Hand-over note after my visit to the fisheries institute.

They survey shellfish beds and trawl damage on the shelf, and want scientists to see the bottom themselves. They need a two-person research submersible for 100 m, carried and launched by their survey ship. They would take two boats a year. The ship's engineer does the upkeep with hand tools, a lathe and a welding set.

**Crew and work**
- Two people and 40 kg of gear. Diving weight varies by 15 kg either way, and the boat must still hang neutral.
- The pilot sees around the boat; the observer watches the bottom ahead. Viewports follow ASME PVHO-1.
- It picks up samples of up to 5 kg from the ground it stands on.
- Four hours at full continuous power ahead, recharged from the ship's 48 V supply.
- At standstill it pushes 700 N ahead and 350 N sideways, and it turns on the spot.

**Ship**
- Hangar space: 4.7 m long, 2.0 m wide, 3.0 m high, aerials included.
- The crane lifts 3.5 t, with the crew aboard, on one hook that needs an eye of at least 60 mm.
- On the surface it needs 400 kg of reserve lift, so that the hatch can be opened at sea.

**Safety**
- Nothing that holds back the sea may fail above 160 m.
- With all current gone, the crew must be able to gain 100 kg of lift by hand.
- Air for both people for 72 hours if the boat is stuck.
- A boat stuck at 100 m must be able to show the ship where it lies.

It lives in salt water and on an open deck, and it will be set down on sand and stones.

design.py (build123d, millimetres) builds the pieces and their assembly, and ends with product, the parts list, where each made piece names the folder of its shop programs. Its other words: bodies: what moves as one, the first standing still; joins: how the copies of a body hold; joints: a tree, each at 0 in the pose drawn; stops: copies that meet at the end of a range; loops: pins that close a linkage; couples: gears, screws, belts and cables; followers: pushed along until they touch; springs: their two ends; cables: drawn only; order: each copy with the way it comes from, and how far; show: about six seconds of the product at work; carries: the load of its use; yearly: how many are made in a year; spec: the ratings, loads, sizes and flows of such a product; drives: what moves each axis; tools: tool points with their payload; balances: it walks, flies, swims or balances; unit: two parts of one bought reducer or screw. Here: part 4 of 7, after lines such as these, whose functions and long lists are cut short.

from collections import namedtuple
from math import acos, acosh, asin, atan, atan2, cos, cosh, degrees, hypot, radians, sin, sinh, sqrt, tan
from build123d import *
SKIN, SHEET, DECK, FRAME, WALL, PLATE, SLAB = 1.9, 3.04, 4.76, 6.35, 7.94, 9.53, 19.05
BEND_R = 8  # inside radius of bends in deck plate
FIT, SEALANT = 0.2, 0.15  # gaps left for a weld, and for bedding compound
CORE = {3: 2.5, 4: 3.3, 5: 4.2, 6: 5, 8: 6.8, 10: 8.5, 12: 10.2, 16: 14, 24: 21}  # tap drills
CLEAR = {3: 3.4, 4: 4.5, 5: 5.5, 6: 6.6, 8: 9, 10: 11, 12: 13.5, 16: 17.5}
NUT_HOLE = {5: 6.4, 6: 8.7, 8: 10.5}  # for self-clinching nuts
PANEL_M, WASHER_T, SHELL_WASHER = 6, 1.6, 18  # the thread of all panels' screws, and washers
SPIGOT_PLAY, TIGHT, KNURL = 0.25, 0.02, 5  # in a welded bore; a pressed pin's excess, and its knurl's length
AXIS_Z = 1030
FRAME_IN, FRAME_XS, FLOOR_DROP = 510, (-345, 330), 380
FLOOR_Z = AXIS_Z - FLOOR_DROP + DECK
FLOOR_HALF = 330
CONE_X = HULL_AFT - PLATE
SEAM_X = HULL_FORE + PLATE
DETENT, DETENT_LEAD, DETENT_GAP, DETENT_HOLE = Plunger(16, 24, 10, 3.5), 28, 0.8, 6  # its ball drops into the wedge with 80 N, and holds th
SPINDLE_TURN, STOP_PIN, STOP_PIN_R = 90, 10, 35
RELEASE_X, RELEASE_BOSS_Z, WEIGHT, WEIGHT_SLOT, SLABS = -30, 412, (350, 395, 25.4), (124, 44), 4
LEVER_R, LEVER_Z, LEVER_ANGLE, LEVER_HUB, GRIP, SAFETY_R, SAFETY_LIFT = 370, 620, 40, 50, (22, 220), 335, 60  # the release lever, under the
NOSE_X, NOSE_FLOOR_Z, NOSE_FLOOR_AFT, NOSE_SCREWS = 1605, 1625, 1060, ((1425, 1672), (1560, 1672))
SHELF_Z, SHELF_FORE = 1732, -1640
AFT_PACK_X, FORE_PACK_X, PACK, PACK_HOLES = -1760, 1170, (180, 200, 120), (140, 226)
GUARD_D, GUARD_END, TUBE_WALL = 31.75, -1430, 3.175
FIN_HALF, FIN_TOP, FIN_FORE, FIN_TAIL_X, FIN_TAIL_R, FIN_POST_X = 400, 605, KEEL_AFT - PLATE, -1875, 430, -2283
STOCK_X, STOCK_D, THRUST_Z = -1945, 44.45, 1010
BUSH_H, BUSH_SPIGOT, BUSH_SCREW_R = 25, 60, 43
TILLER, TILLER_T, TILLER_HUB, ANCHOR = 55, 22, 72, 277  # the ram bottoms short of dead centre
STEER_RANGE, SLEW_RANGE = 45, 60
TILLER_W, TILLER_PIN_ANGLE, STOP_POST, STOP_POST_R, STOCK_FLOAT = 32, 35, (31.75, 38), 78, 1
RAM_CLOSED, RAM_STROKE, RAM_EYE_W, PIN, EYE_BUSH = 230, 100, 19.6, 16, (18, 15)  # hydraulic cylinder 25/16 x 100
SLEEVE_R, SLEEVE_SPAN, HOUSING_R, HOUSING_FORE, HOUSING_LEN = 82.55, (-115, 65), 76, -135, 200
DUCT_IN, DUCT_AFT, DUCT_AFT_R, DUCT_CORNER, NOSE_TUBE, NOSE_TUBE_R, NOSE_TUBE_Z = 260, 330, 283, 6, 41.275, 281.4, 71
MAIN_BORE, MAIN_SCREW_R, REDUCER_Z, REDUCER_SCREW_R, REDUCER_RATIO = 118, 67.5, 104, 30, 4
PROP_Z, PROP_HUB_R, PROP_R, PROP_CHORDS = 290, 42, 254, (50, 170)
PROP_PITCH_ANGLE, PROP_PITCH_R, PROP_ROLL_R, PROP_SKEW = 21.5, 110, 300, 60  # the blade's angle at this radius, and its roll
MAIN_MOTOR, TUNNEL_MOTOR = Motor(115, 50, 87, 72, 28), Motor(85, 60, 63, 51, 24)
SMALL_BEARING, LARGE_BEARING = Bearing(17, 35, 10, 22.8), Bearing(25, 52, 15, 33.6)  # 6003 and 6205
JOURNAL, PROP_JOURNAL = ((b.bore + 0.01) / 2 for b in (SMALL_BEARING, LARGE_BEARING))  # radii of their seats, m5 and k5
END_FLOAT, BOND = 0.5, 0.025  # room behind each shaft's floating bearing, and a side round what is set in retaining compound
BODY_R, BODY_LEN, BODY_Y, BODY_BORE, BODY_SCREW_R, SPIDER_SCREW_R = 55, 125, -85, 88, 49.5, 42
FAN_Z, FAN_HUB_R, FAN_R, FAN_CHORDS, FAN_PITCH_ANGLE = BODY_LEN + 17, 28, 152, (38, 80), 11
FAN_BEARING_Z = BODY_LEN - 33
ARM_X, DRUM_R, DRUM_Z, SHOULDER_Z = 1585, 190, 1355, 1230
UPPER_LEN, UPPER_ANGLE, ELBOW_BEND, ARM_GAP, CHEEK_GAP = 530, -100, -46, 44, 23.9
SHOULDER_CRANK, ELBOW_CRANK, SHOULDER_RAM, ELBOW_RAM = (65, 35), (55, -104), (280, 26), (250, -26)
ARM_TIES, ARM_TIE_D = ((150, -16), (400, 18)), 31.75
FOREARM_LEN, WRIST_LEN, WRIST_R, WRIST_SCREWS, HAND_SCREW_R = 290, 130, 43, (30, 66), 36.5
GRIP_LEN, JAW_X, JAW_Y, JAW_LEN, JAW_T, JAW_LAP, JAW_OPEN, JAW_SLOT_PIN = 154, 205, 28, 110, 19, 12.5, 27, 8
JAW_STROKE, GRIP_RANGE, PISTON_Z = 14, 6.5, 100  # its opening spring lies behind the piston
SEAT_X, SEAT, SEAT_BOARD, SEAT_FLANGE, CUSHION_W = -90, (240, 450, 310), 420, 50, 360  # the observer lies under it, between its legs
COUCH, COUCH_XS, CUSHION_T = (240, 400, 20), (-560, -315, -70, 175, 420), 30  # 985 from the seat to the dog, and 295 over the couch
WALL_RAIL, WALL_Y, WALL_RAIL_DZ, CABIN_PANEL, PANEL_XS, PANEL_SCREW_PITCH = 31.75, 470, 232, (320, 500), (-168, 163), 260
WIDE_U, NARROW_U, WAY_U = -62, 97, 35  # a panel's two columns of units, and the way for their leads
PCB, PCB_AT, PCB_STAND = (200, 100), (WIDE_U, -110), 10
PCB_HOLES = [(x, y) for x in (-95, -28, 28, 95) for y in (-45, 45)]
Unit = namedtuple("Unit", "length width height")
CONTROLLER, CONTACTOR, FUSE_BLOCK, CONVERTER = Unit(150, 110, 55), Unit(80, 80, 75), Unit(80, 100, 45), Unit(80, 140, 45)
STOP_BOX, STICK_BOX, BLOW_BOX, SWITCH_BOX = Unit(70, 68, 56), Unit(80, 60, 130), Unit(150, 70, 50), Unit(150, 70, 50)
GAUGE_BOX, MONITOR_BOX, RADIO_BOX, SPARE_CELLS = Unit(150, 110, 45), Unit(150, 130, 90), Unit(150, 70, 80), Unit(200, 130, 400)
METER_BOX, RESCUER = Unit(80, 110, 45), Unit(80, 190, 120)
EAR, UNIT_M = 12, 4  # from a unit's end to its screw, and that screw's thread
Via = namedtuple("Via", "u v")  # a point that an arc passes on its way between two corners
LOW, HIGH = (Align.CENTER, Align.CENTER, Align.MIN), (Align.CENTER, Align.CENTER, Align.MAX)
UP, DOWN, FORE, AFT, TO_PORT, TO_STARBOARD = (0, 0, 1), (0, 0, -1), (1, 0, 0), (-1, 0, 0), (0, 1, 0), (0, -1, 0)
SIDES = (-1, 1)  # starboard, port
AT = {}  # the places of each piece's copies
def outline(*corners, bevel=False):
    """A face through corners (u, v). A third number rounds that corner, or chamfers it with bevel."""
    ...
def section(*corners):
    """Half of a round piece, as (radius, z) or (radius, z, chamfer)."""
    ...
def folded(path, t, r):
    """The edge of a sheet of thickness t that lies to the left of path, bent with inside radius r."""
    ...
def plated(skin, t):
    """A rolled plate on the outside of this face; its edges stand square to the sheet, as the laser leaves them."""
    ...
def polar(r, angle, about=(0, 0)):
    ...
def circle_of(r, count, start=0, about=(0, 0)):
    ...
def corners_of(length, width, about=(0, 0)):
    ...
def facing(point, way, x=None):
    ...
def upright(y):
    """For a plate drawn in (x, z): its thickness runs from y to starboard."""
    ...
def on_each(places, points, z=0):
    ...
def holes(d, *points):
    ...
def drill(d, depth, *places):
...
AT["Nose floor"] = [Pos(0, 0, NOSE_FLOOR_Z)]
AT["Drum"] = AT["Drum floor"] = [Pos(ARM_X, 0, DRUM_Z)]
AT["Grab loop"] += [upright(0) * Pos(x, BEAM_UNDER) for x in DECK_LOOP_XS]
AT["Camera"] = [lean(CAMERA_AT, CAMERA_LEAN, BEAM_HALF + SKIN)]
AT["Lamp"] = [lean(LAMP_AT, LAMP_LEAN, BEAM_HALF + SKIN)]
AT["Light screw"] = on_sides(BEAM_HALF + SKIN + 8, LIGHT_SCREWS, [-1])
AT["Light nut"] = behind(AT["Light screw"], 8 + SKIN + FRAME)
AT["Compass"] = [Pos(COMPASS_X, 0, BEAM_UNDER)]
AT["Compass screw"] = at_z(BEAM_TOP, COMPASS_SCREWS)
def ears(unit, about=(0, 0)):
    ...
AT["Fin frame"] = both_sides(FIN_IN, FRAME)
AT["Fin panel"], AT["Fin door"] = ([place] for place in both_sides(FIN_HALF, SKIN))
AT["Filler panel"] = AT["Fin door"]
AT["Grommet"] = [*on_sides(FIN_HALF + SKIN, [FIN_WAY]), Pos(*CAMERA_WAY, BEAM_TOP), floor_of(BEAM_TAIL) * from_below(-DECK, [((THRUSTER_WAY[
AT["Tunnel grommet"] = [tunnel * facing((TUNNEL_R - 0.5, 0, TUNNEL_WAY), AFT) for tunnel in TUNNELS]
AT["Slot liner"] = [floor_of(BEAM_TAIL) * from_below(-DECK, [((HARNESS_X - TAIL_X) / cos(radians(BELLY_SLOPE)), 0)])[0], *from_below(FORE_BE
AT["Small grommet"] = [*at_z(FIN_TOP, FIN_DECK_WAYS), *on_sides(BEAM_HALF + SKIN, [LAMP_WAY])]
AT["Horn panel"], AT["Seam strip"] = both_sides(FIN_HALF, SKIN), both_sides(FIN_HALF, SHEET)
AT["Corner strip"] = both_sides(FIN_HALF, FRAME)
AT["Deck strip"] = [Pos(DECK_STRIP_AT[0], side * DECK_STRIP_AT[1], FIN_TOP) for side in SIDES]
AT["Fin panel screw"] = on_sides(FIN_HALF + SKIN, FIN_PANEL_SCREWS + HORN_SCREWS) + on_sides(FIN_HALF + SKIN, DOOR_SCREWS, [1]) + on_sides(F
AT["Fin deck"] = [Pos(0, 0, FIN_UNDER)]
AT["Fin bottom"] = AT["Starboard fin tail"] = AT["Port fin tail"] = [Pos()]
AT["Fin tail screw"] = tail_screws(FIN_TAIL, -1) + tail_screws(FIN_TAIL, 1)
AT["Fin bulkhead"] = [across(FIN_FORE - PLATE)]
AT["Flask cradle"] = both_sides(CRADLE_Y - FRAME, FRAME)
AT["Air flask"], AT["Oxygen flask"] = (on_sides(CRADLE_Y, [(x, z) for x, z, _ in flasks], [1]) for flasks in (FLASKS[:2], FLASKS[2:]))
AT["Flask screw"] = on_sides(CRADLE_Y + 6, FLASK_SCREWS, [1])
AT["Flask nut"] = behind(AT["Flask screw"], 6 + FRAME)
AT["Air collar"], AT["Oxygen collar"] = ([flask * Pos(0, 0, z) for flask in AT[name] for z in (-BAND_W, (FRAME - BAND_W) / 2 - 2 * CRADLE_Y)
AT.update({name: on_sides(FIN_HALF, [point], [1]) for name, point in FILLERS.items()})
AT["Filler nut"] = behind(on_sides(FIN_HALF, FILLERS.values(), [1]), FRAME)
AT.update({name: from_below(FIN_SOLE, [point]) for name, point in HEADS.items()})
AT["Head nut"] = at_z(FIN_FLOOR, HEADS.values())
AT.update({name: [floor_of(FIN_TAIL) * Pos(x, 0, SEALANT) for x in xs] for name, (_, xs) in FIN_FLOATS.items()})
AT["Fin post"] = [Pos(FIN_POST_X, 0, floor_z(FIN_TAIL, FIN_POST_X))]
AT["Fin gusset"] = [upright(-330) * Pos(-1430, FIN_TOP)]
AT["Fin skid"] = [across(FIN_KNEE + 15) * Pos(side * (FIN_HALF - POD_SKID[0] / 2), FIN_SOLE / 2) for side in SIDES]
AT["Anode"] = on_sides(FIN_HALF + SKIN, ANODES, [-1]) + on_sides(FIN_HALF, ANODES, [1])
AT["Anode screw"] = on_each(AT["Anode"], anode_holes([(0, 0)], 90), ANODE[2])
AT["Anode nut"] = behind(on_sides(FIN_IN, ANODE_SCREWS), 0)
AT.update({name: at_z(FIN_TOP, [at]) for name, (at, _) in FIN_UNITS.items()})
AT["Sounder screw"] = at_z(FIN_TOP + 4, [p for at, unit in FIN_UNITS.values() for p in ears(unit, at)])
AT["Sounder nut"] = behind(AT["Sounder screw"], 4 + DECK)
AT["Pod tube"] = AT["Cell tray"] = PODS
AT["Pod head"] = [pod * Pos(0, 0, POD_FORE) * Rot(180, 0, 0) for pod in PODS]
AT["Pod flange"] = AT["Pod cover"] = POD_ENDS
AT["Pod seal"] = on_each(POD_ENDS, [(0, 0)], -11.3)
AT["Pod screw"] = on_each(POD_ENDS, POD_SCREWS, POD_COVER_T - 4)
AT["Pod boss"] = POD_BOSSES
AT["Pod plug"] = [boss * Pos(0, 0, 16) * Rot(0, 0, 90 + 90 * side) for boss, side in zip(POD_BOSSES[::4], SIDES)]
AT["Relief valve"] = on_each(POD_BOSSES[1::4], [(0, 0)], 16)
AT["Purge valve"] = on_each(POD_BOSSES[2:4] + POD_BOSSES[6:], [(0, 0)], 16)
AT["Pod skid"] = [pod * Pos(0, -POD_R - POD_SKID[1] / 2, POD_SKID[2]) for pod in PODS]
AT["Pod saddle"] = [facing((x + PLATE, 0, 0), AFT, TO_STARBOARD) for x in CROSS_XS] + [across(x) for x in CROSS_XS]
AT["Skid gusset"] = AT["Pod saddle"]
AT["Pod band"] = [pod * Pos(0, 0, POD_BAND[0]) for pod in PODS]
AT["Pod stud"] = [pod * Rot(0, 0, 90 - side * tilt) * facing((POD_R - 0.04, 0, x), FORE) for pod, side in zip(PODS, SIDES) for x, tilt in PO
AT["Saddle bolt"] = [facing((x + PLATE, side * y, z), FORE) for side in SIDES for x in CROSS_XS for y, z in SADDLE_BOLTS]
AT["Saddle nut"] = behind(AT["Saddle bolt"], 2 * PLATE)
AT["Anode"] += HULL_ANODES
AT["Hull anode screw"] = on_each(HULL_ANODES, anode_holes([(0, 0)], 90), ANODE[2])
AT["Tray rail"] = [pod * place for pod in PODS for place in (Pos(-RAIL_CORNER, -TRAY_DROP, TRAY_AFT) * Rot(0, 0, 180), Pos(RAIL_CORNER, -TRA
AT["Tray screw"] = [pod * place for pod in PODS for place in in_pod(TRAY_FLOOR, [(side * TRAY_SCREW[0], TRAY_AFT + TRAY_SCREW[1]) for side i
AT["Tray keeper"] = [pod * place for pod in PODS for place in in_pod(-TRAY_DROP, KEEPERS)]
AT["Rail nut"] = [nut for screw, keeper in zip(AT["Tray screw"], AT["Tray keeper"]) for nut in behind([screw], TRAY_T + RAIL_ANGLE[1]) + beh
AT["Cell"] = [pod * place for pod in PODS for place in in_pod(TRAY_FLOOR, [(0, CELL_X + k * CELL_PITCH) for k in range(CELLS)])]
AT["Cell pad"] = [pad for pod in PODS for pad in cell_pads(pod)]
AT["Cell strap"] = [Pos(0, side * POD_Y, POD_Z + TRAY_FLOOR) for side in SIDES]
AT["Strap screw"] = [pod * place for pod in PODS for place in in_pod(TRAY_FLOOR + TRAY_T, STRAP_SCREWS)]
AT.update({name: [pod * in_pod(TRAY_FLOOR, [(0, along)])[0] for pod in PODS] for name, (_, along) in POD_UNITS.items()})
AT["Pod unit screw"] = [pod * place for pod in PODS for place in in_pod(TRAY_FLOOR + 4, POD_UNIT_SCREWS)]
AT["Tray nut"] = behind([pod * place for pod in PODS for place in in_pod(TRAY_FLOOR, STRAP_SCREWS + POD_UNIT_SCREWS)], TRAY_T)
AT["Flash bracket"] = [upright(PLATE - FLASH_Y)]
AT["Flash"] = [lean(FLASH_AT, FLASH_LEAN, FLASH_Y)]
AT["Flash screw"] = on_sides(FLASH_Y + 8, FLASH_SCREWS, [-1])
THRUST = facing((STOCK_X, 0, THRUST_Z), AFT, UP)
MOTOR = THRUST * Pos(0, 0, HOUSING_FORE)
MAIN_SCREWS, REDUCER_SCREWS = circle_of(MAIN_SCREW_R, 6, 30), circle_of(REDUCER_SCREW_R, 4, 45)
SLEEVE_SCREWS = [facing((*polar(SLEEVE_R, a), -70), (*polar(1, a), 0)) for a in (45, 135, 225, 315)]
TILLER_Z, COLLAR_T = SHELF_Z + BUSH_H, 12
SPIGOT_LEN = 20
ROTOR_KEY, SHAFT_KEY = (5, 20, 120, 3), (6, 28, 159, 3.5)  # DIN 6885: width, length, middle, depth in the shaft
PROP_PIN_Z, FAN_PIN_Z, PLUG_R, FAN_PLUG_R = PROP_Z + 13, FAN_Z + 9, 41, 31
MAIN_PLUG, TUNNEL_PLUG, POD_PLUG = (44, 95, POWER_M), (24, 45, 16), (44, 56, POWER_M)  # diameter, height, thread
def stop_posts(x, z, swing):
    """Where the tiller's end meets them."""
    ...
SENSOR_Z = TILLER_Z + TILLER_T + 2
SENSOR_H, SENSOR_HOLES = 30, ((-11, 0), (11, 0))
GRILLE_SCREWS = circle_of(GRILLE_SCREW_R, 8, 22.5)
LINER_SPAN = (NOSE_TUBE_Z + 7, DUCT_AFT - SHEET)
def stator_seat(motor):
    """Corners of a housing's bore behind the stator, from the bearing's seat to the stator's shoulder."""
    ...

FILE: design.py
def make_motor_housing():
    r, mouth = MAIN_MOTOR.od / 2 + BOND, MAIN_BORE / 2
    with BuildPart() as housing:
        revolve(section((HOUSING_R, 0, 1), (HOUSING_R, HOUSING_LEN, 1), (mouth, HOUSING_LEN, 1.5), (mouth, HOUSING_LEN - 17), (r, HOUSING_LEN - 18.5), (r, REDUCER_Z), (14.5, REDUCER_Z), (14.5, 97), (17.5 + BOND, 97), (17.5 + BOND, 87, 0.5), *stator_seat(MAIN_MOTOR), (r, 18.5), (mouth, 17), (mouth, 0, 1.5)), Axis.Z)
        tap(6, 15, *from_below(0, MAIN_SCREWS), *at_z(HOUSING_LEN, MAIN_SCREWS))
        tap(8, 11.5, *[Pos(0, 0, -HOUSING_FORE) * place * Pos(0, 0, HOUSING_R - SLEEVE_R) for place in SLEEVE_SCREWS])
        drill(CLEAR[6], 17, *at_z(REDUCER_Z, REDUCER_SCREWS))
    return housing.part


def end_cap(r, body_r, length, spigot_r, spigot, screw, screws, plug_r, plug, flange):
    """Closes a motor's housing and carries its floating bearing; z = 0 on the housing's face."""
    floor, ports = spigot - SMALL_BEARING.width - END_FLOAT, ((16, 0), (plug, plug_r))
    with BuildPart() as cap:
        revolve(section((0, -length), (body_r, -length, 1.5), (body_r, -flange), (r, -flange, 1), (r, 0, 0.5), (spigot_r, 0), *seal_groove(spigot_r, 4, 3), (spigot_r, spigot, 1), (17.5, spigot, 0.5), (17.5, floor), (14.5, floor), (14.5, spigot - 14), (0, spigot - 14)), Axis.Z)
        drill(CLEAR[screw], flange, *from_below(-flange, screws))
        for d, x in ports:  # for the compensator and the plug, with ways for oil and leads
            drill(d, 18, *from_below(-length, [(x, 0)]))
            drill(CORE[d], length + spigot, *from_below(-length, [(x, 0)]))
    return cap.part


NOSE_LEN, CAP_LEN = 105, 26


def make_motor_nose():
    return end_cap(HOUSING_R, 60, NOSE_LEN, MAIN_BORE / 2 - 0.05, 16, 6, MAIN_SCREWS, PLUG_R, MAIN_PLUG[2], 12)


def make_bearing_housing():
    r, front, floor = MAIN_BORE / 2 - 0.05, HOUSING_LEN - 16, 246 + END_FLOAT
    with BuildPart() as housing:
        revolve(section((26, front, 0.5), (r, front, 1), *seal_groove(r, front + 7, 3), (r, HOUSING_LEN), (HOUSING_R, HOUSING_LEN, 0.5), (HOUSING_R, HOUSING_LEN + 12, 1), (58, HOUSING_LEN + 12), (PROP_HUB_R, PROP_Z - 5), (20, PROP_Z - 5, 0.5), (20, PROP_Z - 13), (16, PROP_Z - 13), (16, floor + 4), (22, floor + 4), (22, floor), (26, floor)), Axis.Z)
        drill(CLEAR[6], 12, *at_z(HOUSING_LEN + 12, MAIN_SCREWS))
    return housing.part


def key_shape(key, r):
    width, length, middle, depth = key
    return Plane((r - depth, 0, middle), x_dir=UP, z_dir=FORE) * outline(*[(a * length / 2, b * width / 2, width / 2) for a, b in ((-1, -1), (1, -1), (1, 1), (-1, 1))])


def rotor_seat(motor, front, back):
    """Corners of a shaft between its two bearings."""
    start, r = motor.z - 2, motor.bore / 2 - 0.015
    end = start + motor.stack + 4
    return (JOURNAL, front), (11, front), (11, start - 4), (r + 2.5, start - 4, 0.5), (r + 2.5, start), (r, start), (r, end, 1), (11, end), (11, back), (JOURNAL, back)


def make_rotor_shaft():
    with BuildPart() as shaft:
        revolve(section((0, 6), (JOURNAL, 6, 0.5), *rotor_seat(MAIN_MOTOR, 16, 87), (JOURNAL, 134, 0.5), (0, 134)), Axis.Z)
        extrude(key_shape(ROTOR_KEY, 8.5), 10, dir=FORE, mode=Mode.SUBTRACT)
    return shaft.part


def make_propeller_shaft():
    with BuildPart() as shaft:
        revolve(section((0, 140), (11, 140, 1), (11, 180), (PROP_JOURNAL, 180, 0.5), (PROP_JOURNAL, 201), (15.5, 201), (15.5, 231), (PROP_JOURNAL, 231), (PROP_JOURNAL, PROP_Z + 55, 1.5), (0, PROP_Z + 55)), Axis.Z)
        extrude(key_shape(SHAFT_KEY, 11), 10, dir=FORE, mode=Mode.SUBTRACT)
        cross_hole(8, PROP_PIN_Z, 30)
    return shaft.part


def hub(r, start, length, cone, shaft_r, depth, pin, pin_z):
    with BuildPart() as boss:
        revolve(section((shaft_r + 0.02, start, 0.5), (r, start, 1), (r, start + length), (r / 5, start + length + cone), (0, start + length + cone), (0, start + depth), (shaft_r + 0.02, start + depth)), Axis.Z)
        cross_hole(pin, pin_z, 2 * r)
    return boss.part


def make_propeller_hub():
    return hub(PROP_HUB_R, PROP_Z, 75, 70, 12.5, 56, 8, PROP_PIN_Z)


def blade_plan(hub_r, r, root, tip, angle, t, gap):
    """Square-tipped blade, x radial and y along the chord, for this pitch angle."""
    lean, turn = (t / 2 + 1) * sin(radians(angle)), cos(radians(angle))
    foot, end = sqrt(hub_r**2 - (root / 2 * turn - lean) ** 2) + gap, sqrt(r**2 - (tip / 2 * turn + 3 * lean) ** 2)
    return outline((foot, -root / 2), Via(0.55 * end, -0.3 * tip), (end, -tip / 2), Via(r, 0), (end, tip / 2), Via(0.55 * end, 0.3 * tip), (foot, root / 2), Via(hub_r + gap, 0))


def make_propeller_blade():
    """Hollow aft, and rolled askew, which twists it from 27 degrees at the root to 10 at the tip."""
    (root, tip), seat = PROP_CHORDS, Rot(PROP_PITCH_ANGLE, 0, 0) * Pos(PROP_PITCH_R, 0, 0) * Rot(0, 0, PROP_SKEW)
    arc = Edge.make_three_point_arc(*[(-PROP_R, *polar(PROP_ROLL_R, a, (0, PROP_ROLL_R))) for a in (-130, -90, -50)])
    with BuildSketch() as plan:
        add(outline((0, -0.4 * root), Via(0.55 * PROP_R, -0.3 * tip), (PROP_R, -0.55 * tip), (PROP_R, 0.55 * tip), Via(0.55 * PROP_R, 0.3 * tip), (0, 0.4 * root)))
        Circle(PROP_R - 3, mode=Mode.INTERSECT)
        holes(2 * (PROP_HUB_R + 0.3), (0, 0), (1.4, -3.5))  # both its faces clear the hub
    skin = (seat * Face.extrude(arc, (2 * PROP_R, 0, 0))).intersect(Solid.extrude(Pos(0, 0, -100) * plan.sketch.face(), (0, 0, 250)))
    with BuildPart() as blade:
        add(plated(skin.faces()[0], WALL))
    return blade.part


def make_stator(motor):
    r, bore, overhang = motor.od / 2, motor.gap_d / 2, 5.5 + (motor is MAIN_MOTOR)
    a, b = motor.z, motor.z + motor.stack
    with BuildPart() as stator:
        revolve(section((r, a), (r, b), (r - 2.8, b), (r - 2.8, b + overhang, 2), (bore + 1.3, b + overhang, 2), (bore + 1.3, b), (bore, b), (bore, a), (bore + 1.3, a), (bore + 1.3, a - overhang, 2), (r - 2.8, a - overhang, 2), (r - 2.8, a)), Axis.Z)
    return stator.part


def make_rotor(motor):
    with BuildPart() as rotor:
        with BuildSketch(Plane.XY.offset(motor.z - 2)):
            Circle(motor.gap_d / 2 - 0.6)
            holes(motor.bore, (0, 0))
        extrude(amount=motor.stack + 4)
    return rotor.part


def make_reducer_case():
    with BuildPart() as case:
        revolve(section((14.1, REDUCER_Z), (57.5, REDUCER_Z, 1), (57.5, 179, 1), (25.8, 179), (25.8, 186), (22.5, 186), (22.5, 179), (20.1, 179), (20.1, 136.5), (14.1, 136.5)), Axis.Z)
        drill(6, 14, *from_below(REDUCER_Z, REDUCER_SCREWS))
    return case.part


def make_reducer_sleeve(r, bore_r, start, end, key):
    with BuildPart() as sleeve:
        with BuildSketch(Plane.XY.offset(start)):
            Circle(r)
            holes(2 * bore_r + 0.02, (0, 0))
            Rectangle(bore_r + key[0] - key[3] + 0.2, key[0] + 0.02, align=(Align.MIN, Align.CENTER), mode=Mode.SUBTRACT)
        extrude(amount=end - start)
    return sleeve.part


def make_key(key, r):
    with BuildPart() as bar:
        extrude(key_shape(key, r), key[0], dir=FORE)
    return bar.part


def make_plug(d, length, thread):
    """A right-angle plug on its bulkhead socket; the lead leaves along +x."""
    with BuildPart() as plug:
        revolve(section((0, -14), (thread / 2, -14, 1), (thread / 2, 0), (d / 2, 0, 1), (d / 2, length, 3), (0, length)), Axis.Z)
        with Locations(facing((0, 0, length - d / 2), FORE)):
            Cylinder(d / 3, d + 6, align=LOW)
    return plug.part


def make_compensator():
    with BuildPart() as bladder:
        revolve(section((0, -14), (8, -14, 1), (8, 0), (18, 0, 2), (18, 30), (14, 34), (14, 52, 6), (0, 52)), Axis.Z)
    return bladder.part


def blades(place, z, angle):
    return [place * Rot(0, 0, a) * Pos(0, 0, z) * Rot(angle, 0, 0) for a in (45, 135, 225, 315)]


BUSHES = [Pos(STOCK_X, 0, FIN_TOP), Pos(STOCK_X, 0, SHELF_Z), Pos(ARM_X, 0, NOSE_FLOOR_Z), Pos(ARM_X, 0, DRUM_Z) * Rot(180, 0, 0)]
NOSE_TIP = MOTOR * Pos(0, 0, -NOSE_LEN) * Rot(180, 0, 0)
AT["Motor sleeve"] = AT["Duct skin"] = [THRUST]
AT["Upper stock"] = [Pos(STOCK_X, 0, TILLER_Z + TILLER_T)]
AT["Lower stock"] = [Pos(STOCK_X, 0, FIN_TOP - 30)]
AT["Stock collar"] = [Pos(STOCK_X, 0, SHELF_Z - SPIGOT_LEN - COLLAR_T - STOCK_FLOAT)]  # the stock hangs by its tiller, and slides in the fin's bush
AT["Stock bush"] = BUSHES
AT["Bush washer"] = on_each(BUSHES, BUSH_SCREWS, 15)
AT["Bush screw"] = on_each(BUSHES, BUSH_SCREWS, 15 + WASHER_T)
AT["Bush nut"] = behind(AT["Bush screw"][:4], WASHER_T + 15 + DECK)
AT["Duct liner"] = [THRUST * Pos(0, 0, LINER_SPAN[0])]
AT["Duct nose"] = [THRUST * Pos(0, 0, NOSE_TUBE_Z) * Rot(0, 0, a) for a in (-45, 135)]
AT["Duct lug"] = [THRUST * Rot(0, 0, a) * upright(PLATE / 2) for a in (0, 180)]
AT["Duct stay"] = [THRUST * Rot(0, 0, a) * upright(PLATE / 2) for a in (90, 270)]
AT["Grille"] = [THRUST * Pos(0, 0, DUCT_AFT)]
AT["Grille screw"] = on_each([THRUST], GRILLE_SCREWS, DUCT_AFT + DECK)
AT["Grille nut"] = behind(AT["Grille screw"], DECK + SHEET)
AT["Sleeve screw"] = [THRUST * place for place in SLEEVE_SCREWS]
for name in ("Motor housing", "Motor nose", "Bearing housing", "Rotor shaft", "Propeller shaft", "Propeller hub", "Main stator", "Main rotor", "Reducer case", "Reducer input", "Reducer output", "Rotor key", "Shaft key"):
    AT[name] = [MOTOR]
AT["Main seal ring"] = [MOTOR * Pos(0, 0, z) for z in (6, HOUSING_LEN - 7)]
AT["Main shaft seal"] = [MOTOR * Pos(0, 0, PROP_Z - 13)]
AT["Housing screw"] = [MOTOR * place for place in from_below(-12, MAIN_SCREWS) + at_z(HOUSING_LEN + 12, MAIN_SCREWS)]
AT["Reducer screw"] = [MOTOR * place for place in from_below(87, REDUCER_SCREWS)]
AT["Large inner ring"] = AT["Large outer ring"] = [MOTOR * Pos(0, 0, z) for z in (186, 231)]
AT["Propeller blade"] = blades(MOTOR, PROP_Z + 45, 0)
AT["Propeller pin"] = [MOTOR * facing((-40, 0, PROP_PIN_Z), FORE)]
AT["Main plug"] = [NOSE_TIP * Pos(PLUG_R, 0)]


# ---------------------------------------------------------------- Tunnel thrusters

FANS = [tunnel * Pos(0, 0, BODY_Y) for tunnel in TUNNELS]
BODY_SCREWS = circle_of(BODY_SCREW_R, 4, 45)


def make_thruster_housing():
    r, mouth, end = TUNNEL_MOTOR.od / 2 + BOND, BODY_BORE / 2, BODY_LEN + 12
    with BuildPart() as housing:
        revolve(section((BODY_R, 0, 1), (BODY_R, BODY_LEN, 2), (30, BODY_LEN), (30, end, 1), (15, end, 0.5), (15, end - 8), (12.5, end - 8), (12.5, FAN_BEARING_Z + 20), (17.5 + BOND, FAN_BEARING_Z + 20), (17.5 + BOND, FAN_BEARING_Z, 0.5), *stator_seat(TUNNEL_MOTOR), (r, 16.5), (mouth, 15), (mouth, 0, 1.5)), Axis.Z)
        tap(5, 12, *from_below(0, BODY_SCREWS))
        tap(6, 13, *at_z(BODY_LEN, circle_of(SPIDER_SCREW_R, 3)))
    return housing.part

def make_thruster_cap():
    return end_cap(BODY_R, 44.5, CAP_LEN, BODY_BORE / 2 - 0.05, 14, 5, BODY_SCREWS, FAN_PLUG_R, TUNNEL_PLUG[2], 10)


def make_thruster_shaft():
    with BuildPart() as shaft:
        revolve(section((0, 4), (JOURNAL, 4, 0.5), *rotor_seat(TUNNEL_MOTOR, 14, FAN_BEARING_Z), (JOURNAL, FAN_Z + 35, 1), (0, FAN_Z + 35)), Axis.Z)
        cross_hole(5, FAN_PIN_Z, 20)
    return shaft.part


def make_thruster_hub():
    return hub(FAN_HUB_R, FAN_Z, 50, 30, 8.5, 36, 5, FAN_PIN_Z)


def make_thruster_blade():
    with BuildPart() as blade:
        extrude(blade_plan(FAN_HUB_R, FAN_R, *FAN_CHORDS, FAN_PITCH_ANGLE, SHEET, 0.12), SHEET / 2, both=True)
    return blade.part


FAN_TIPS = [fan * Pos(0, 0, -CAP_LEN) * Rot(180, 0, 0) for fan in FANS]
for name in ("Thruster housing", "Thruster cap", "Thruster shaft", "Thruster hub", "Tunnel stator", "Tunnel rotor"):
    AT[name] = FANS
AT["Small inner ring"] = AT["Small outer ring"] = [MOTOR * Pos(0, 0, z) for z in (6, 87)] + [fan * Pos(0, 0, z) for fan in FANS for z in (4, FAN_BEARING_Z, FAN_BEARING_Z + 10)]
AT["Cap seal"] = on_each(FANS, [(0, 0)], 6)
AT["Thruster shaft seal"] = on_each(FANS, [(0, 0)], BODY_LEN + 4)
AT["Cap screw"] = [fan * place for fan in FANS for place in from_below(-10, BODY_SCREWS)]
AT["Spider screw"] = on_each(FANS, circle_of(SPIDER_SCREW_R, 3), BODY_LEN + FRAME)
AT["Thruster blade"] = [blade for fan in FANS for blade in blades(fan, FAN_Z + 33, FAN_PITCH_ANGLE)]
AT["Thruster pin"] = [fan * facing((-25, 0, FAN_PIN_Z), FORE) for fan in FANS]
AT["Thruster plug"] = on_each(FAN_TIPS, [(FAN_PLUG_R, 0)])
AT["Compensator"] = [NOSE_TIP, *FAN_TIPS]


# ---------------------------------------------------------------- Arm: links have x along them and z to starboard

SHOULDER = upright(0) * Pos(ARM_X, SHOULDER_Z)
UPPER = SHOULDER * Rot(0, 0, UPPER_ANGLE)
FOREARM = UPPER * Pos(UPPER_LEN, 0) * Rot(0, 0, ELBOW_BEND)
WRIST = FOREARM * facing((FOREARM_LEN + PLATE, 0, 0), FORE, (0, 1, 0))
HAND = WRIST * Pos(0, 0, WRIST_LEN)
YOKE_TOP = DRUM_Z - BUSH_H - 0.3
SLEW_TILLER_Z = NOSE_FLOOR_Z + BUSH_H
CHEEK_OUT, ARM_OUT, BUSH_OD = CHEEK_GAP / 2 + WALL, ARM_GAP / 2 + WALL, 22
HAND_SCREWS, PALM_SCREWS = circle_of(HAND_SCREW_R, 4, 45), ((0, 24), (0, -24))
LUG_Y = JAW_T / 2 + 0.3


def make_slew_column():
    with BuildPart() as column:
        Cylinder(STOCK_D / 2, SLEW_TILLER_Z + TILLER_T - YOKE_TOP + PLATE, align=HIGH)
        cross_hole(10, -TILLER_T / 2, STOCK_D, TILLER_PIN_ANGLE)
    return column.part


def make_yoke_flange():
    return make_ring(130, STOCK_D + 2 * FIT, PLATE)


def make_yoke_cheek():
    top, (x, y) = YOKE_TOP - PLATE - SHOULDER_Z, polar(*SHOULDER_CRANK)
    with BuildPart() as cheek:
        with BuildSketch():
            add(outline((-55, top), (-30, -28, 26), (22, -28, 26), (x + 19, y - 14, 18), (x + 19, y + 16, 18), (55, top)))
            holes(BUSH_OD, (0, 0))
            holes(PIN, (x, y))
        extrude(amount=WALL)
    return cheek.part


def make_upper_arm_plate():
    r, half = 34, 48
    with BuildPart() as plate:
        with BuildSketch():
            add(outline((0, r), Via(-r, 0), (0, -r), (170, -r, 200), (240, -half, 200), (430, -half, 200), (UPPER_LEN, -r), Via(UPPER_LEN + r, 0), (UPPER_LEN, r), (330, half, 200), (240, half, 200)))
            holes(PIN + 0.03, (0, 0), (UPPER_LEN, 0), SHOULDER_RAM, ELBOW_RAM)
        extrude(amount=WALL)
    return plate.part


def make_arm_tie():
    return make_ring(ARM_TIE_D, ARM_TIE_D - 2 * TUBE_WALL, ARM_GAP)


def make_forearm_cheek():
    x, y = polar(*ELBOW_CRANK)
    with BuildPart() as cheek:
        with BuildSketch():
            add(outline((0, 26), Via(*polar(26, 135)), (-26, 0), (x - 21, y - 19, 18), (x + 12, y - 19, 18), (70, -24, 60), (FOREARM_LEN, -32), (FOREARM_LEN, 32), (110, 24, 60)))
            holes(BUSH_OD, (0, 0))
            holes(PIN, (x, y))
        extrude(amount=WALL)
    return cheek.part


def make_wrist_flange():
    with BuildPart() as flange:
        with BuildSketch():
            Circle(WRIST_R + 2)
            holes(CLEAR[6], *corners_of(*WRIST_SCREWS))
        extrude(amount=-PLATE)
    return flange.part


def make_pivot_bush():
    r, seat = (PIN + 0.12) / 2, (BUSH_OD + 0.06) / 2
    with BuildPart() as bush:
        revolve(section((r, 2, 0.5), (r, -WALL, 0.5), (seat, -WALL, 0.5), (seat, 0), (15, 0), (15, 2)), Axis.Z)
    return bush.part


def knurled_pin(d, length):
    """The knurl is on its upper end, which goes in last."""
    r = (d + TIGHT) / 2
    with BuildPart() as pin:
        revolve(section((0, 0), (r, 0, 0.8), (r, length, 0.5), (0, length)), Axis.Z)
    return pin.part


def make_crank_pin():
    return knurled_pin(PIN, 40)


def make_jaw_pin():
    return knurled_pin(10, 32)


def make_slot_pin():
    return knurled_pin(JAW_SLOT_PIN, 30)


def make_eye_spacer():
    length = (ARM_GAP - RAM_EYE_W) / 2 - 0.2
    with BuildPart() as spacer:
        revolve(section((PIN / 2 + 0.1, 0, 0.5), (12, 0, 0.5), (12, length, 0.5), (PIN / 2 + 0.1, length, 0.5)), Axis.Z)
    return spacer.part


def make_palm():
    with BuildPart() as palm:
        with BuildSketch():
            Circle(WRIST_R + 4)
            RectangleRounded(24, 32, 3, mode=Mode.SUBTRACT)
            holes(CLEAR[6], *PALM_SCREWS)
        extrude(amount=FRAME)
    return palm.part


def make_palm_lug():
    root = GRIP_LEN + FRAME - JAW_X
    with BuildPart() as lug:
        with BuildSketch():
            add(outline((-14, root), (14, root), (14, 0), Via(0, 14), (-14, 0)))
            holes(10, (0, 0))
        extrude(amount=FRAME)
    return lug.part


def make_jaw():
    """About its pivot, half open: x along the finger, y outward."""
    pad = [(Rot(0, 0, JAW_OPEN / 2) * Pos(s, 0.1 - JAW_Y)).position for s in (60, JAW_LEN)]
    with BuildPart() as jaw:
        with BuildSketch():
            add(outline((-13, 13, 12), (-11, -JAW_Y - 12, 8), (11, -JAW_Y - 12, 8), (11, -8, 8), (50, -2, 12), (pad[0].X, pad[0].Y), (pad[1].X, pad[1].Y), (pad[1].X, 8, 4), (60, 20, 60)))
            holes(10.1, (0, 0))
            with Locations((0, -JAW_Y - 0.5)):
                SlotOverall(JAW_SLOT_PIN + 3, JAW_SLOT_PIN + 0.2, rotation=90, mode=Mode.SUBTRACT)
        extrude(amount=JAW_T / 2, both=True)
        with BuildSketch(Plane.XY.offset(-0.1)):
            add(outline((-30, -JAW_LAP), (-30, -60), (30, -60), (30, -JAW_LAP)))
        extrude(amount=JAW_T, mode=Mode.SUBTRACT)  # the levers lap
    return jaw.part


def make_wrist_case():
    with BuildPart() as case:
        revolve(section((0, 0), (WRIST_R, 0, 1), (WRIST_R, WRIST_LEN - 14, 2), (15.05, WRIST_LEN - 14), (15.05, 70.1), (24, 70.1), (24, 39.9), (0, 39.9)), Axis.Z)
        drill(6, 14, *from_below(0, corners_of(*WRIST_SCREWS)))
    return case.part


def make_wrist_output():
    with BuildPart() as output:
        revolve(section((0, 40), (23.5, 40), (23.5, 70), (15, 70), (15, WRIST_LEN - 13.5), (WRIST_R, WRIST_LEN - 13.5, 1), (WRIST_R, WRIST_LEN, 1), (0, WRIST_LEN)), Axis.Z)
        drill(6, 12, *at_z(WRIST_LEN, HAND_SCREWS))
    return output.part


def make_jaw_cylinder():
    back, front = PISTON_Z - JAW_STROKE / 2, PISTON_Z + 20 + JAW_STROKE / 2
    with BuildPart() as barrel:
        revolve(section((0, 0), (WRIST_R, 0, 1), (WRIST_R, 8, 1), (30, 8), (30, GRIP_LEN, 1), (8.05, GRIP_LEN), (8.05, front), (12.5, front), (12.5, back), (0, back)), Axis.Z)
        drill(CLEAR[6], 8, *at_z(8, HAND_SCREWS))
        drill(6, 14, *at_z(GRIP_LEN, PALM_SCREWS))
    return barrel.part


def make_jaw_rod():
    with BuildPart() as rod:
        revolve(section((0, PISTON_Z), (12.45, PISTON_Z), (12.45, PISTON_Z + 20), (8, PISTON_Z + 20), (8, JAW_X - 22), (0, JAW_X - 22)), Axis.Z)
        with Locations((0, 0, JAW_X - 24)):
            Box(20, 30, 32, align=LOW)
        with Locations((0, 0, JAW_X - 17)):
            Box(30, JAW_T + 0.4, 32, align=LOW, mode=Mode.SUBTRACT)
        drill(JAW_SLOT_PIN, 30, facing((0, 15, JAW_X), (0, 1, 0)))
    return rod.part


def ram_eye(x, way):
    with Locations(Location((x, 0, 0), (90, 0, 0))):
        Cylinder(16, RAM_EYE_W)
    with Locations((x + way * 11, 0, 0)):
        Box(22, RAM_EYE_W, 25)
    drill(EYE_BUSH[0], RAM_EYE_W, facing((x, RAM_EYE_W / 2, 0), (0, 1, 0)))


RAM_PORTS, RAM_PORT_H = (35, 151), 27.5  # G 1/4


def make_ram_barrel():
    with BuildPart() as barrel:
        revolve(outline((20, 0), (20, 17.5, 2), (198, 17.5, 2), (198, 0), bevel=True), Axis.X)
        with Locations(*[(x, 0, 0) for x in RAM_PORTS]):
            Cylinder(10.5, RAM_PORT_H, align=LOW)
        ram_eye(0, 1)
        revolve(outline((31, 0), (31, 12.5), (151, 12.5), (151, 8.05), (198, 8.05), (198, 0)), Axis.X, mode=Mode.SUBTRACT)
    return barrel.part


def make_ram_rod():
    with BuildPart() as rod:
        revolve(outline((31, 0), (31, 12.45), (51, 12.45), (51, 8), (RAM_CLOSED - 18, 8), (RAM_CLOSED - 18, 0)), Axis.X)
        ram_eye(RAM_CLOSED, -1)
    return rod.part


Ram = namedtuple("Ram", "base tip axis barrel rod out")


def ram(base, tip, axis, ports):
    """A cylinder between two pins; ports: 1 or -1, the side on which the hoses leave."""
    base, tip = Vector(base), Vector(tip)
    way, out = (tip - base).normalized(), (tip - base).length - RAM_CLOSED
    barrel = facing(base, way.cross(Vector(axis)) * ports, way)
    return Ram(base, tip, axis, barrel, barrel * Pos(out, 0, 0), out)


def spot(place, *point):
    return (place * Pos(*point)).position


EYE_RISE = TILLER_T + PIN * 0.625  # from a tiller's underside to the middle of the eye on it
RAMS = {
    "steering": ram((*STEER_ANCHOR, TILLER_Z + EYE_RISE), (STOCK_X, TILLER, TILLER_Z + EYE_RISE), UP, 1),
    "slew": ram((*SLEW_ANCHOR, SLEW_TILLER_Z + EYE_RISE), (ARM_X, TILLER, SLEW_TILLER_Z + EYE_RISE), UP, 1),
    "shoulder": ram(spot(UPPER, *SHOULDER_RAM), spot(SHOULDER, *polar(*SHOULDER_CRANK)), TO_PORT, -1),
    "elbow": ram(spot(UPPER, *ELBOW_RAM), spot(FOREARM, *polar(*ELBOW_CRANK)), TO_PORT, -1),
}
JAWS = [HAND * Rot(0, 0, a) * facing((JAW_Y, 0, JAW_X), (0, 1, 0), UP) for a in (0, 180)]
ARM_PIVOTS = ((0, 0), (UPPER_LEN, 0), SHOULDER_RAM, ELBOW_RAM)


def pair(link, y, t):
    """Two plates on a link, y to each side of its middle."""
    return [link * Pos(0, 0, y), link * Pos(0, 0, -y - t)]


AT["Tiller"] = [Pos(STOCK_X, 0, TILLER_Z), Pos(ARM_X, 0, SLEW_TILLER_Z)]
AT["Tiller pin"] = [tiller * Rot(0, 0, TILLER_PIN_ANGLE) * facing((-35, 0, TILLER_T / 2), FORE) for tiller in AT["Tiller"]]
AT["Ram anchor"] = [Pos(*STEER_ANCHOR, SHELF_Z), Pos(*SLEW_ANCHOR, NOSE_FLOOR_Z)]
AT["Stop post"] = stop_posts(STOCK_X, SHELF_Z, STEER_RANGE) + stop_posts(ARM_X, NOSE_FLOOR_Z, SLEW_RANGE)
AT["Anchor rib"] = [anchor * upright(PLATE / 2) * Pos(20.02, 0) for anchor in AT["Ram anchor"]]
AT["Ram barrel"], AT["Ram rod"] = [r.barrel for r in RAMS.values()], [r.rod for r in RAMS.values()]
AT["Eye bush"] = [place * facing((x, -EYE_BUSH[1] / 2, 0), (0, 1, 0)) for name, x in (("Ram barrel", 0), ("Ram rod", RAM_CLOSED)) for place in AT[name]]
AT["Eye screw"] = [Pos(end + Vector(0, 0, 10)) for r in (RAMS["steering"], RAMS["slew"]) for end in (r.base, r.tip)]
AT["Sensor magnet"] = [Pos(STOCK_X, 0, TILLER_Z + TILLER_T - 3)]
AT["Sensor bracket"] = [Pos(STOCK_X, 0, SHELF_Z)]
AT["Bracket screw"] = at_z(SHELF_Z + SHEET, SENSOR_FOOT)
AT["Angle sensor"] = [Pos(STOCK_X, 0, SENSOR_Z)]
AT["Sensor screw"] = on_each(AT["Angle sensor"], SENSOR_HOLES, SENSOR_H + SHEET)
AT["Steering pack"], AT["Arm pack"] = [Pos(AFT_PACK_X, 0, SHELF_Z)], [Pos(FORE_PACK_X, 0, NOSE_UNDER) * Rot(180, 0, 0)]
AT["Pack screw"] = on_each(AT["Steering pack"] + AT["Arm pack"], corners_of(*PACK_HOLES), 8)
AT["Slew column"] = [Pos(ARM_X, 0, SLEW_TILLER_Z + TILLER_T)]
AT["Yoke flange"] = [Pos(ARM_X, 0, YOKE_TOP - PLATE)]
AT["Yoke cheek"] = pair(SHOULDER, CHEEK_GAP / 2, WALL)
AT["Upper arm plate"] = pair(UPPER, ARM_GAP / 2, WALL)
AT["Arm tie"] = on_each([UPPER], ARM_TIES, -ARM_GAP / 2)
AT["Forearm cheek"] = pair(FOREARM, CHEEK_GAP / 2, WALL)
AT["Pivot bush"] = [link * Rot(a, 0, 0) * Pos(0, 0, CHEEK_OUT) for link in (SHOULDER, FOREARM) for a in (0, 180)]
AT["Eye spacer"] = [UPPER * Pos(*p) * Rot(a, 0, 0) * Pos(0, 0, RAM_EYE_W / 2 + 0.2) for p in (SHOULDER_RAM, ELBOW_RAM) for a in (0, 180)]
AT["Pivot screw"] = on_each([UPPER], ARM_PIVOTS, ARM_OUT)
AT["Pivot washer"] = [place * Pos(0, 0, -60) * Rot(180, 0, 0) for place in AT["Pivot screw"]]
AT["Pivot nut"] = on_each(AT["Pivot washer"], [(0, 0)], 2.5)
AT["Crank pin"] = [link * Pos(*polar(*crank), -20) for link, crank in ((SHOULDER, SHOULDER_CRANK), (FOREARM, ELBOW_CRANK))]
AT["Wrist flange"] = AT["Wrist case"] = AT["Wrist output"] = [WRIST]
AT["Wrist screw"] = [WRIST * place for place in from_below(-PLATE, corners_of(*WRIST_SCREWS))]
AT["Jaw cylinder"] = AT["Jaw rod"] = [HAND]
AT["Hand screw"] = on_each([HAND], HAND_SCREWS, 8)
AT["Palm"] = [HAND * Pos(0, 0, GRIP_LEN)]
AT["Palm screw"] = on_each([HAND], PALM_SCREWS, GRIP_LEN + FRAME)
AT["Palm lug"] = [place for side in SIDES for place in pair(HAND * upright(0) * Pos(-side * JAW_Y, JAW_X), LUG_Y, FRAME)]
AT["Jaw"] = JAWS
AT["Jaw pin"] = on_each(JAWS, [(0, 0)], -16)
AT["Slot pin"] = [HAND * facing((0, -15, JAW_X), (0, 1, 0))]


# ---------------------------------------------------------------- Cabin

# Four panels stand along the walls and leave the floor to the crew. On each, x runs to the right, y up and z into the cabin
SWITCHBOARD, PILOT_PANEL, AIR_PANEL, CONSOLE = (facing((x, side * (WALL_Y - DECK), AXIS_Z), (0, -side, 0), (side, 0, 0)) for side in (1, -1) for x in PANEL_XS)
WIDE_VS = (150, 10, -130)
Fitted = namedtuple("Fitted", "panel unit points")

PANEL_UNITS = {
    "Motor controller": Fitted(SWITCHBOARD, CONTROLLER, [(WIDE_U, v) for v in WIDE_VS]),
    **{name: Fitted(SWITCHBOARD, unit, [(NARROW_U, v)]) for name, unit, v in (("Contactor", CONTACTOR, 160), ("Fuse block", FUSE_BLOCK, 50), ("Converter", CONVERTER, -90))},
    **{name: Fitted(PILOT_PANEL, unit, [(WIDE_U, v)]) for name, unit, v in zip(("Gauge panel", "Monitor", "Radio"), (GAUGE_BOX, MONITOR_BOX, RADIO_BOX), WIDE_VS)},
    **{name: Fitted(AIR_PANEL, unit, [(WIDE_U, v)]) for name, unit, v in zip(("Oxygen regulator", "Emergency switch", "Air monitor"), (GAUGE_BOX, SWITCH_BOX, SWITCH_BOX), WIDE_VS)},
    **{name: Fitted(panel, METER_BOX, [(NARROW_U, 150)]) for name, panel in (("Battery meter", PILOT_PANEL), ("Flask gauges", AIR_PANEL))},
    **{name: Fitted(panel, RESCUER, [(NARROW_U, -80)]) for name, panel in (("Rescuer 1", PILOT_PANEL), ("Rescuer 2", AIR_PANEL))},
    **{name: Fitted(CONSOLE, unit, [point]) for name, unit, point in (("Blow valves", BLOW_BOX, (WIDE_U, 165)), ("Switch panel", SWITCH_BOX, (WIDE_U, 70)), ("Stop button", STOP_BOX, (NARROW_U, 165)), ("Joystick", STICK_BOX, (NARROW_U, -50)))},
}
CABIN_PANELS = {"Switchboard 1": SWITCHBOARD, "Instrument panel 1": PILOT_PANEL, "Instrument panel 2": AIR_PANEL, "Console 1": CONSOLE}
WALL_SCREWS = corners_of(PANEL_SCREW_PITCH, 2 * WALL_RAIL_DZ)
WALL_RAIL_SPAN = (FRAME_XS[0] + PLATE + 0.1, FRAME_XS[1] - 0.1)
BOARD = Pos(*PCB_AT) * Rot(0, 0, 90)
BOTTLES = {"Spare lime": ((-565, 308), 210, 720), "Scrubber": ((-575, -300), 190, 380), "Extinguisher": ((470, -275), 110, 380), "Trim pump": ((-372, 290), 90, 260), "Reserve oxygen": ((455, 275), 140, 460)}  # place, diameter, height
SPARE_CELLS_AT = (-335, -270)
BOTTLE_SCREWS = [p for at, d, _ in BOTTLES.values() for p in ears(Unit(d, 0, 0), at)] + ears(SPARE_CELLS, SPARE_CELLS_AT)
SEAT_FEET, SEAT_SCREWS = (corners_of(SEAT[0] - 80, width, (SEAT_X, 0)) for width in (SEAT[1] + 64, SEAT_BOARD - 30))
SEAT_Z = FLOOR_Z + SEAT[2] + DECK


def unit_screws(panel):
    return [p for fitted in PANEL_UNITS.values() if fitted.panel is panel for point in fitted.points for p in ears(fitted.unit, point)]


def make_cabin_floor():
    pivot = (RELEASE_X, 0)
    with BuildPart() as floor:
        with BuildSketch():
            with Locations(((CONE_X + SEAM_X) / 2, 0)):
                Rectangle(SEAM_X - CONE_X - 1, 2 * FLOOR_HALF)
            holes(200, pivot)  # hand hole over the release's spindle
            SlotArc(Edge.make_three_point_arc(*[polar(LEVER_R, LEVER_ANGLE + share * SPINDLE_TURN, pivot) for share in (0, 0.5, 1)]), GRIP[0] + 8, mode=Mode.SUBTRACT)
            holes(8.5, polar(SAFETY_R, LEVER_ANGLE, pivot))
            holes(NUT_HOLE[6], *SEAT_FEET, *BOTTLE_SCREWS)
        extrude(amount=-DECK)
    return floor.part


def make_wall_rail():
    with BuildPart() as rail:
        with Locations((sum(WALL_RAIL_SPAN) / 2, 0)):
            Box(WALL_RAIL_SPAN[1] - WALL_RAIL_SPAN[0], WALL_RAIL, FRAME, align=HIGH)
        drill(PANEL_M, FRAME, *[(x + side * PANEL_SCREW_PITCH / 2, 0) for x in PANEL_XS for side in SIDES])
    return rail.part


def cabin_panel(place, board=()):
    with BuildPart() as panel:
        with BuildSketch():
            RectangleRounded(*CABIN_PANEL, 10)
            holes(CLEAR[PANEL_M], *WALL_SCREWS)
            holes(UNIT_M, *unit_screws(place))
        extrude(amount=-DECK)
        if board:
            drill(3, DECK, *on_each([BOARD], board))
    return panel.part


def make_switchboard():
    return cabin_panel(SWITCHBOARD)


def make_instrument_panel():
    return cabin_panel(PILOT_PANEL)


def make_console():
    return cabin_panel(CONSOLE, PCB_HOLES)


def make_seat_leg():
    length, width, height = SEAT
    with BuildPart() as leg:
        extrude(Plane.YZ * folded(((width / 2 - SEAT_FLANGE, height), (width / 2, height), (width / 2, 0), (width / 2 + SEAT_FLANGE, 0)), DECK, BEND_R), length / 2, both=True)
        drill(CLEAR[6], DECK, *[(x - SEAT_X, y, DECK) for x, y in SEAT_FEET if y > 0])
        drill(NUT_HOLE[6], DECK, *[(x - SEAT_X, y, height + DECK) for x, y in SEAT_SCREWS if y > 0])
    return leg.part


def make_pilot_seat():
    with BuildPart() as seat:
        with BuildSketch():
            RectangleRounded(SEAT[0], SEAT_BOARD, 12)
            holes(CLEAR[6], *[(x - SEAT_X, y) for x, y in SEAT_SCREWS])
        extrude(amount=FRAME)
    return seat.part


def make_cushion(length, width, t):
    with BuildPart() as cushion:
        Box(length, width, t, align=LOW)
        chamfer(cushion.faces().sort_by(Axis.Z)[-1].edges(), 0.3 * t)
    return cushion.part


def make_valve_board():
    with BuildPart() as board:
        with BuildSketch():
            Rectangle(*PCB)
            holes(3.2, *PCB_HOLES)
        extrude(amount=1.6)
    return board.part


def make_unit(unit, screw, knobs=()):
    """A boxed unit on a flange with two ears; knobs: (x, diameter, height) on its top."""
    with BuildPart() as box:
        with BuildSketch():
            RectangleRounded(unit.length + 2 * EAR + 16, 30, 6)
            holes(CLEAR[screw], *ears(unit))
        extrude(amount=4)
        with BuildSketch():
            RectangleRounded(unit.length, unit.width, 6)
        extrude(amount=unit.height)
        for x, d, height in knobs:
            with Locations((x, 0, unit.height)):
                Cylinder(d / 2, height, align=LOW)
    return box.part


def make_joystick():
    with BuildPart() as joystick:
        add(make_unit(STICK_BOX, UNIT_M))
        with Locations(facing((0, STICK_BOX.width / 2, STICK_BOX.height - 35), TO_PORT)):
            Cylinder(22, 24, align=LOW)
            Cylinder(12, 110, align=LOW)
    return joystick.part


def make_bottle(d, height):
    with BuildPart() as bottle:
        revolve(section((0, 0), (d / 2, 0), (d / 2, height - 50, d / 4), (14, height - 50), (14, height, 3), (0, height)), Axis.Z)
        with BuildSketch():
            RectangleRounded(d + 2 * EAR + 16, 40, 6)
            holes(CLEAR[6], *ears(Unit(d, 0, 0)))
        extrude(amount=4)
    return bottle.part


AT["Cabin floor"] = [Pos(0, 0, FLOOR_Z)]
AT["Wall rail"] = [facing((0, side * WALL_Y, AXIS_Z + level * WALL_RAIL_DZ), (0, -side, 0), FORE) for side in SIDES for level in SIDES]
AT["Switchboard"], AT["Instrument panel"], AT["Console"] = [SWITCHBOARD], [PILOT_PANEL, AIR_PANEL], [CONSOLE]
AT["Wall screw"] = on_each(CABIN_PANELS.values(), WALL_SCREWS)
AT.update({name: on_each([fitted.panel], fitted.points) for name, fitted in PANEL_UNITS.items()})
AT["Rescuer"] = AT.pop("Rescuer 1") + AT.pop("Rescuer 2")
AT["Unit screw"] = [screw for panel in CABIN_PANELS.values() for screw in on_each([panel], unit_screws(panel), 4)]
AT["Board standoff"] = on_each([CONSOLE * BOARD], PCB_HOLES)
AT["Valve board"] = [CONSOLE * BOARD * Pos(0, 0, PCB_STAND)]
AT["Board screw"] = on_each(AT["Valve board"], PCB_HOLES, 1.6)
AT.update({name: at_z(FLOOR_Z, [at]) for name, (at, _, _) in BOTTLES.items()})
AT["Emergency battery"] = at_z(FLOOR_Z, [SPARE_CELLS_AT])
AT["Seat leg"] = [Pos(SEAT_X, 0, FLOOR_Z) * Rot(0, 0, a) for a in (180, 0)]
AT["Pilot seat"] = [Pos(SEAT_X, 0, SEAT_Z)]
AT["Seat screw"] = at_z(SEAT_Z + FRAME, sorted(SEAT_SCREWS, key=lambda p: p[1]))
AT["Seat nut"] = behind(AT["Seat screw"], FRAME + DECK)
AT["Seat cushion"] = [Pos(SEAT_X, 0, SEAT_Z + FRAME)]
AT["Couch"] = [Pos(x, 0, FLOOR_Z) for x in COUCH_XS]
AT["Floor screw"] = at_z(FLOOR_Z + 4, BOTTLE_SCREWS) + at_z(FLOOR_Z + DECK, SEAT_FEET)
AT["Floor nut"] = from_below(FLOOR_Z - DECK, BOTTLE_SCREWS + SEAT_FEET)


# ---------------------------------------------------------------- Standard parts and units

CAP_HEADS = {3: (5.5, 2.5), 4: (7, 3), 5: (8.5, 4), 6: (10, 5), 8: (13, 6), 10: (16, 8)}  # ISO 4762: head, key
BUTTON_HEADS = {5: (9.5, 2.75, 3), 6: (10.5, 3.3, 4), 8: (14, 4.4, 5)}  # ISO 7380: head, height, key
HEXAGONS = {12: (18, 10.8, 14.4), 16: (24, 14.8, 19.6)}  # flats; heights of a lock nut's hexagon and collar
HEX_HEADS = {6: (10, 4), 10: (16, 6.4), 12: (18, 7.5), 16: (24, 10)}  # ISO 4017: flats, height
CLINCH_NUTS = {5: (8.7, 2, 0.9), 6: (11, 4, 0.9), 8: (12.7, 5.5, 1.4)}  # body, its height, shank's length


def hexagon(flats, z, height, mode=Mode.ADD):
    extrude(Pos(0, 0, z) * outline(*circle_of(flats / sqrt(3), 6)), height, dir=UP, mode=mode)


def make_socket_screw(d, length):
    head, key = CAP_HEADS[d]
    with BuildPart() as screw:
        revolve(section((0, -length), (d / 2, -length, 0.5), (d / 2, 0), (head / 2, 0), (head / 2, d, d / 10), (0, d)), Axis.Z)
        hexagon(key, 0.45 * d, d, Mode.SUBTRACT)
    return screw.part


def make_button_screw(d, length):
    head, height, key = BUTTON_HEADS[d]
    with BuildPart() as screw:
        revolve(section((0, -length), (d / 2, -length, 0.5), (d / 2, 0), (head / 2, 0), (head / 2, 0.15 * height), Via(0.38 * head, 0.68 * height), (0.22 * head, height), (0, height)), Axis.Z)
        hexagon(key, 0.4 * height, height, Mode.SUBTRACT)
    return screw.part


def make_panel_screw(length):
    """ISO 7380-2: a button head on a flange."""
    with BuildPart() as screw:
        add(make_button_screw(PANEL_M, length))
        Cylinder(6.8, 1.2, align=LOW)
    return screw.part


def make_clinch_nut(d):
    body, height, shank = CLINCH_NUTS[d]
    with BuildPart() as nut:
        revolve(section((d / 2, -shank), (NUT_HOLE[d] / 2, -shank), (NUT_HOLE[d] / 2, 0), (body / 2, 0), (body / 2, height), (d / 2, height)), Axis.Z)
    return nut.part


def make_hex_bolt(d, length):
    with BuildPart() as bolt:
        revolve(section((0, -length), (d / 2, -length, 0.6), (d / 2, 0), (0, 0)), Axis.Z)
        hexagon(HEX_HEADS[d][0], 0, HEX_HEADS[d][1])
    return bolt.part


def make_thin_nut(d, flats):
    with BuildPart() as nut:
        hexagon(flats, 0, d / 2)
        drill(d, d / 2, (0, 0, d / 2))
    return nut.part


def make_lock_nut(d):
    flats, body, height = HEXAGONS[d]
    with BuildPart() as nut:
        hexagon(flats, 0, body)
        Cylinder(0.47 * flats, height, align=LOW)
        drill(d, height, (0, 0, height))
    return nut.part


def make_shoulder_screw(length, thread):
    with BuildPart() as screw:
        revolve(section((0, -length - thread), (6, -length - thread, 0.6), (6, -length), (PIN / 2 - 0.01, -length), (PIN / 2 - 0.01, 0), (12, 0), (12, 11, 1), (0, 11)), Axis.Z)
        hexagon(8, 5, 6, Mode.SUBTRACT)
    return screw.part


def make_dowel(d, length):
    with BuildPart() as pin:
        revolve(section((0, 0), (d / 2, 0, d / 10), (d / 2, length, d / 10), (0, length)), Axis.Z)
    return pin.part


def make_o_ring(bore, cord):
    with BuildPart() as ring:
        Torus((bore + cord) / 2, cord / 2)
    return ring.part


def make_catch_body():
    with BuildPart() as body:
        revolve(section((0, -PLUNGER_THREAD), (8, -PLUNGER_THREAD, 0.9), (8, 0), (0, 0)), Axis.Z)
        hexagon(19, 0, 8)
        drill(PLUNGER_PIN + 0.06, PLUNGER_THREAD + 8, (0, 0, 8))
    return body.part


def make_catch_plunger():
    r, tip = PLUNGER_PIN / 2, -PLUNGER_THREAD - PLUNGER_PIN
    with BuildPart() as plunger:
        revolve(section((0, tip), (r, tip, 0.6), (r, 8.3), (9.6, 8.3), Via(10.5, 18), (15.5, 26), Via(11, 34), (0, 37.3)), Axis.Z)
    return plunger.part


def make_detent_body():
    r, bore, lip = DETENT.d / 2, DETENT.ball / 2 + 0.05, 0.6
    with BuildPart() as body:
        revolve(section((0, -DETENT.length), (r, -DETENT.length, 1.3), (r, 0, 1.3), (bore - 0.02, 0), (bore - 0.02, -lip), (bore, -lip), (bore, -15), (0, -15)), Axis.Z)
        with Locations((0, 0, -DETENT.length)):
            Box(2 * DETENT.d, 2.5, 3, align=LOW, mode=Mode.SUBTRACT)
    return body.part
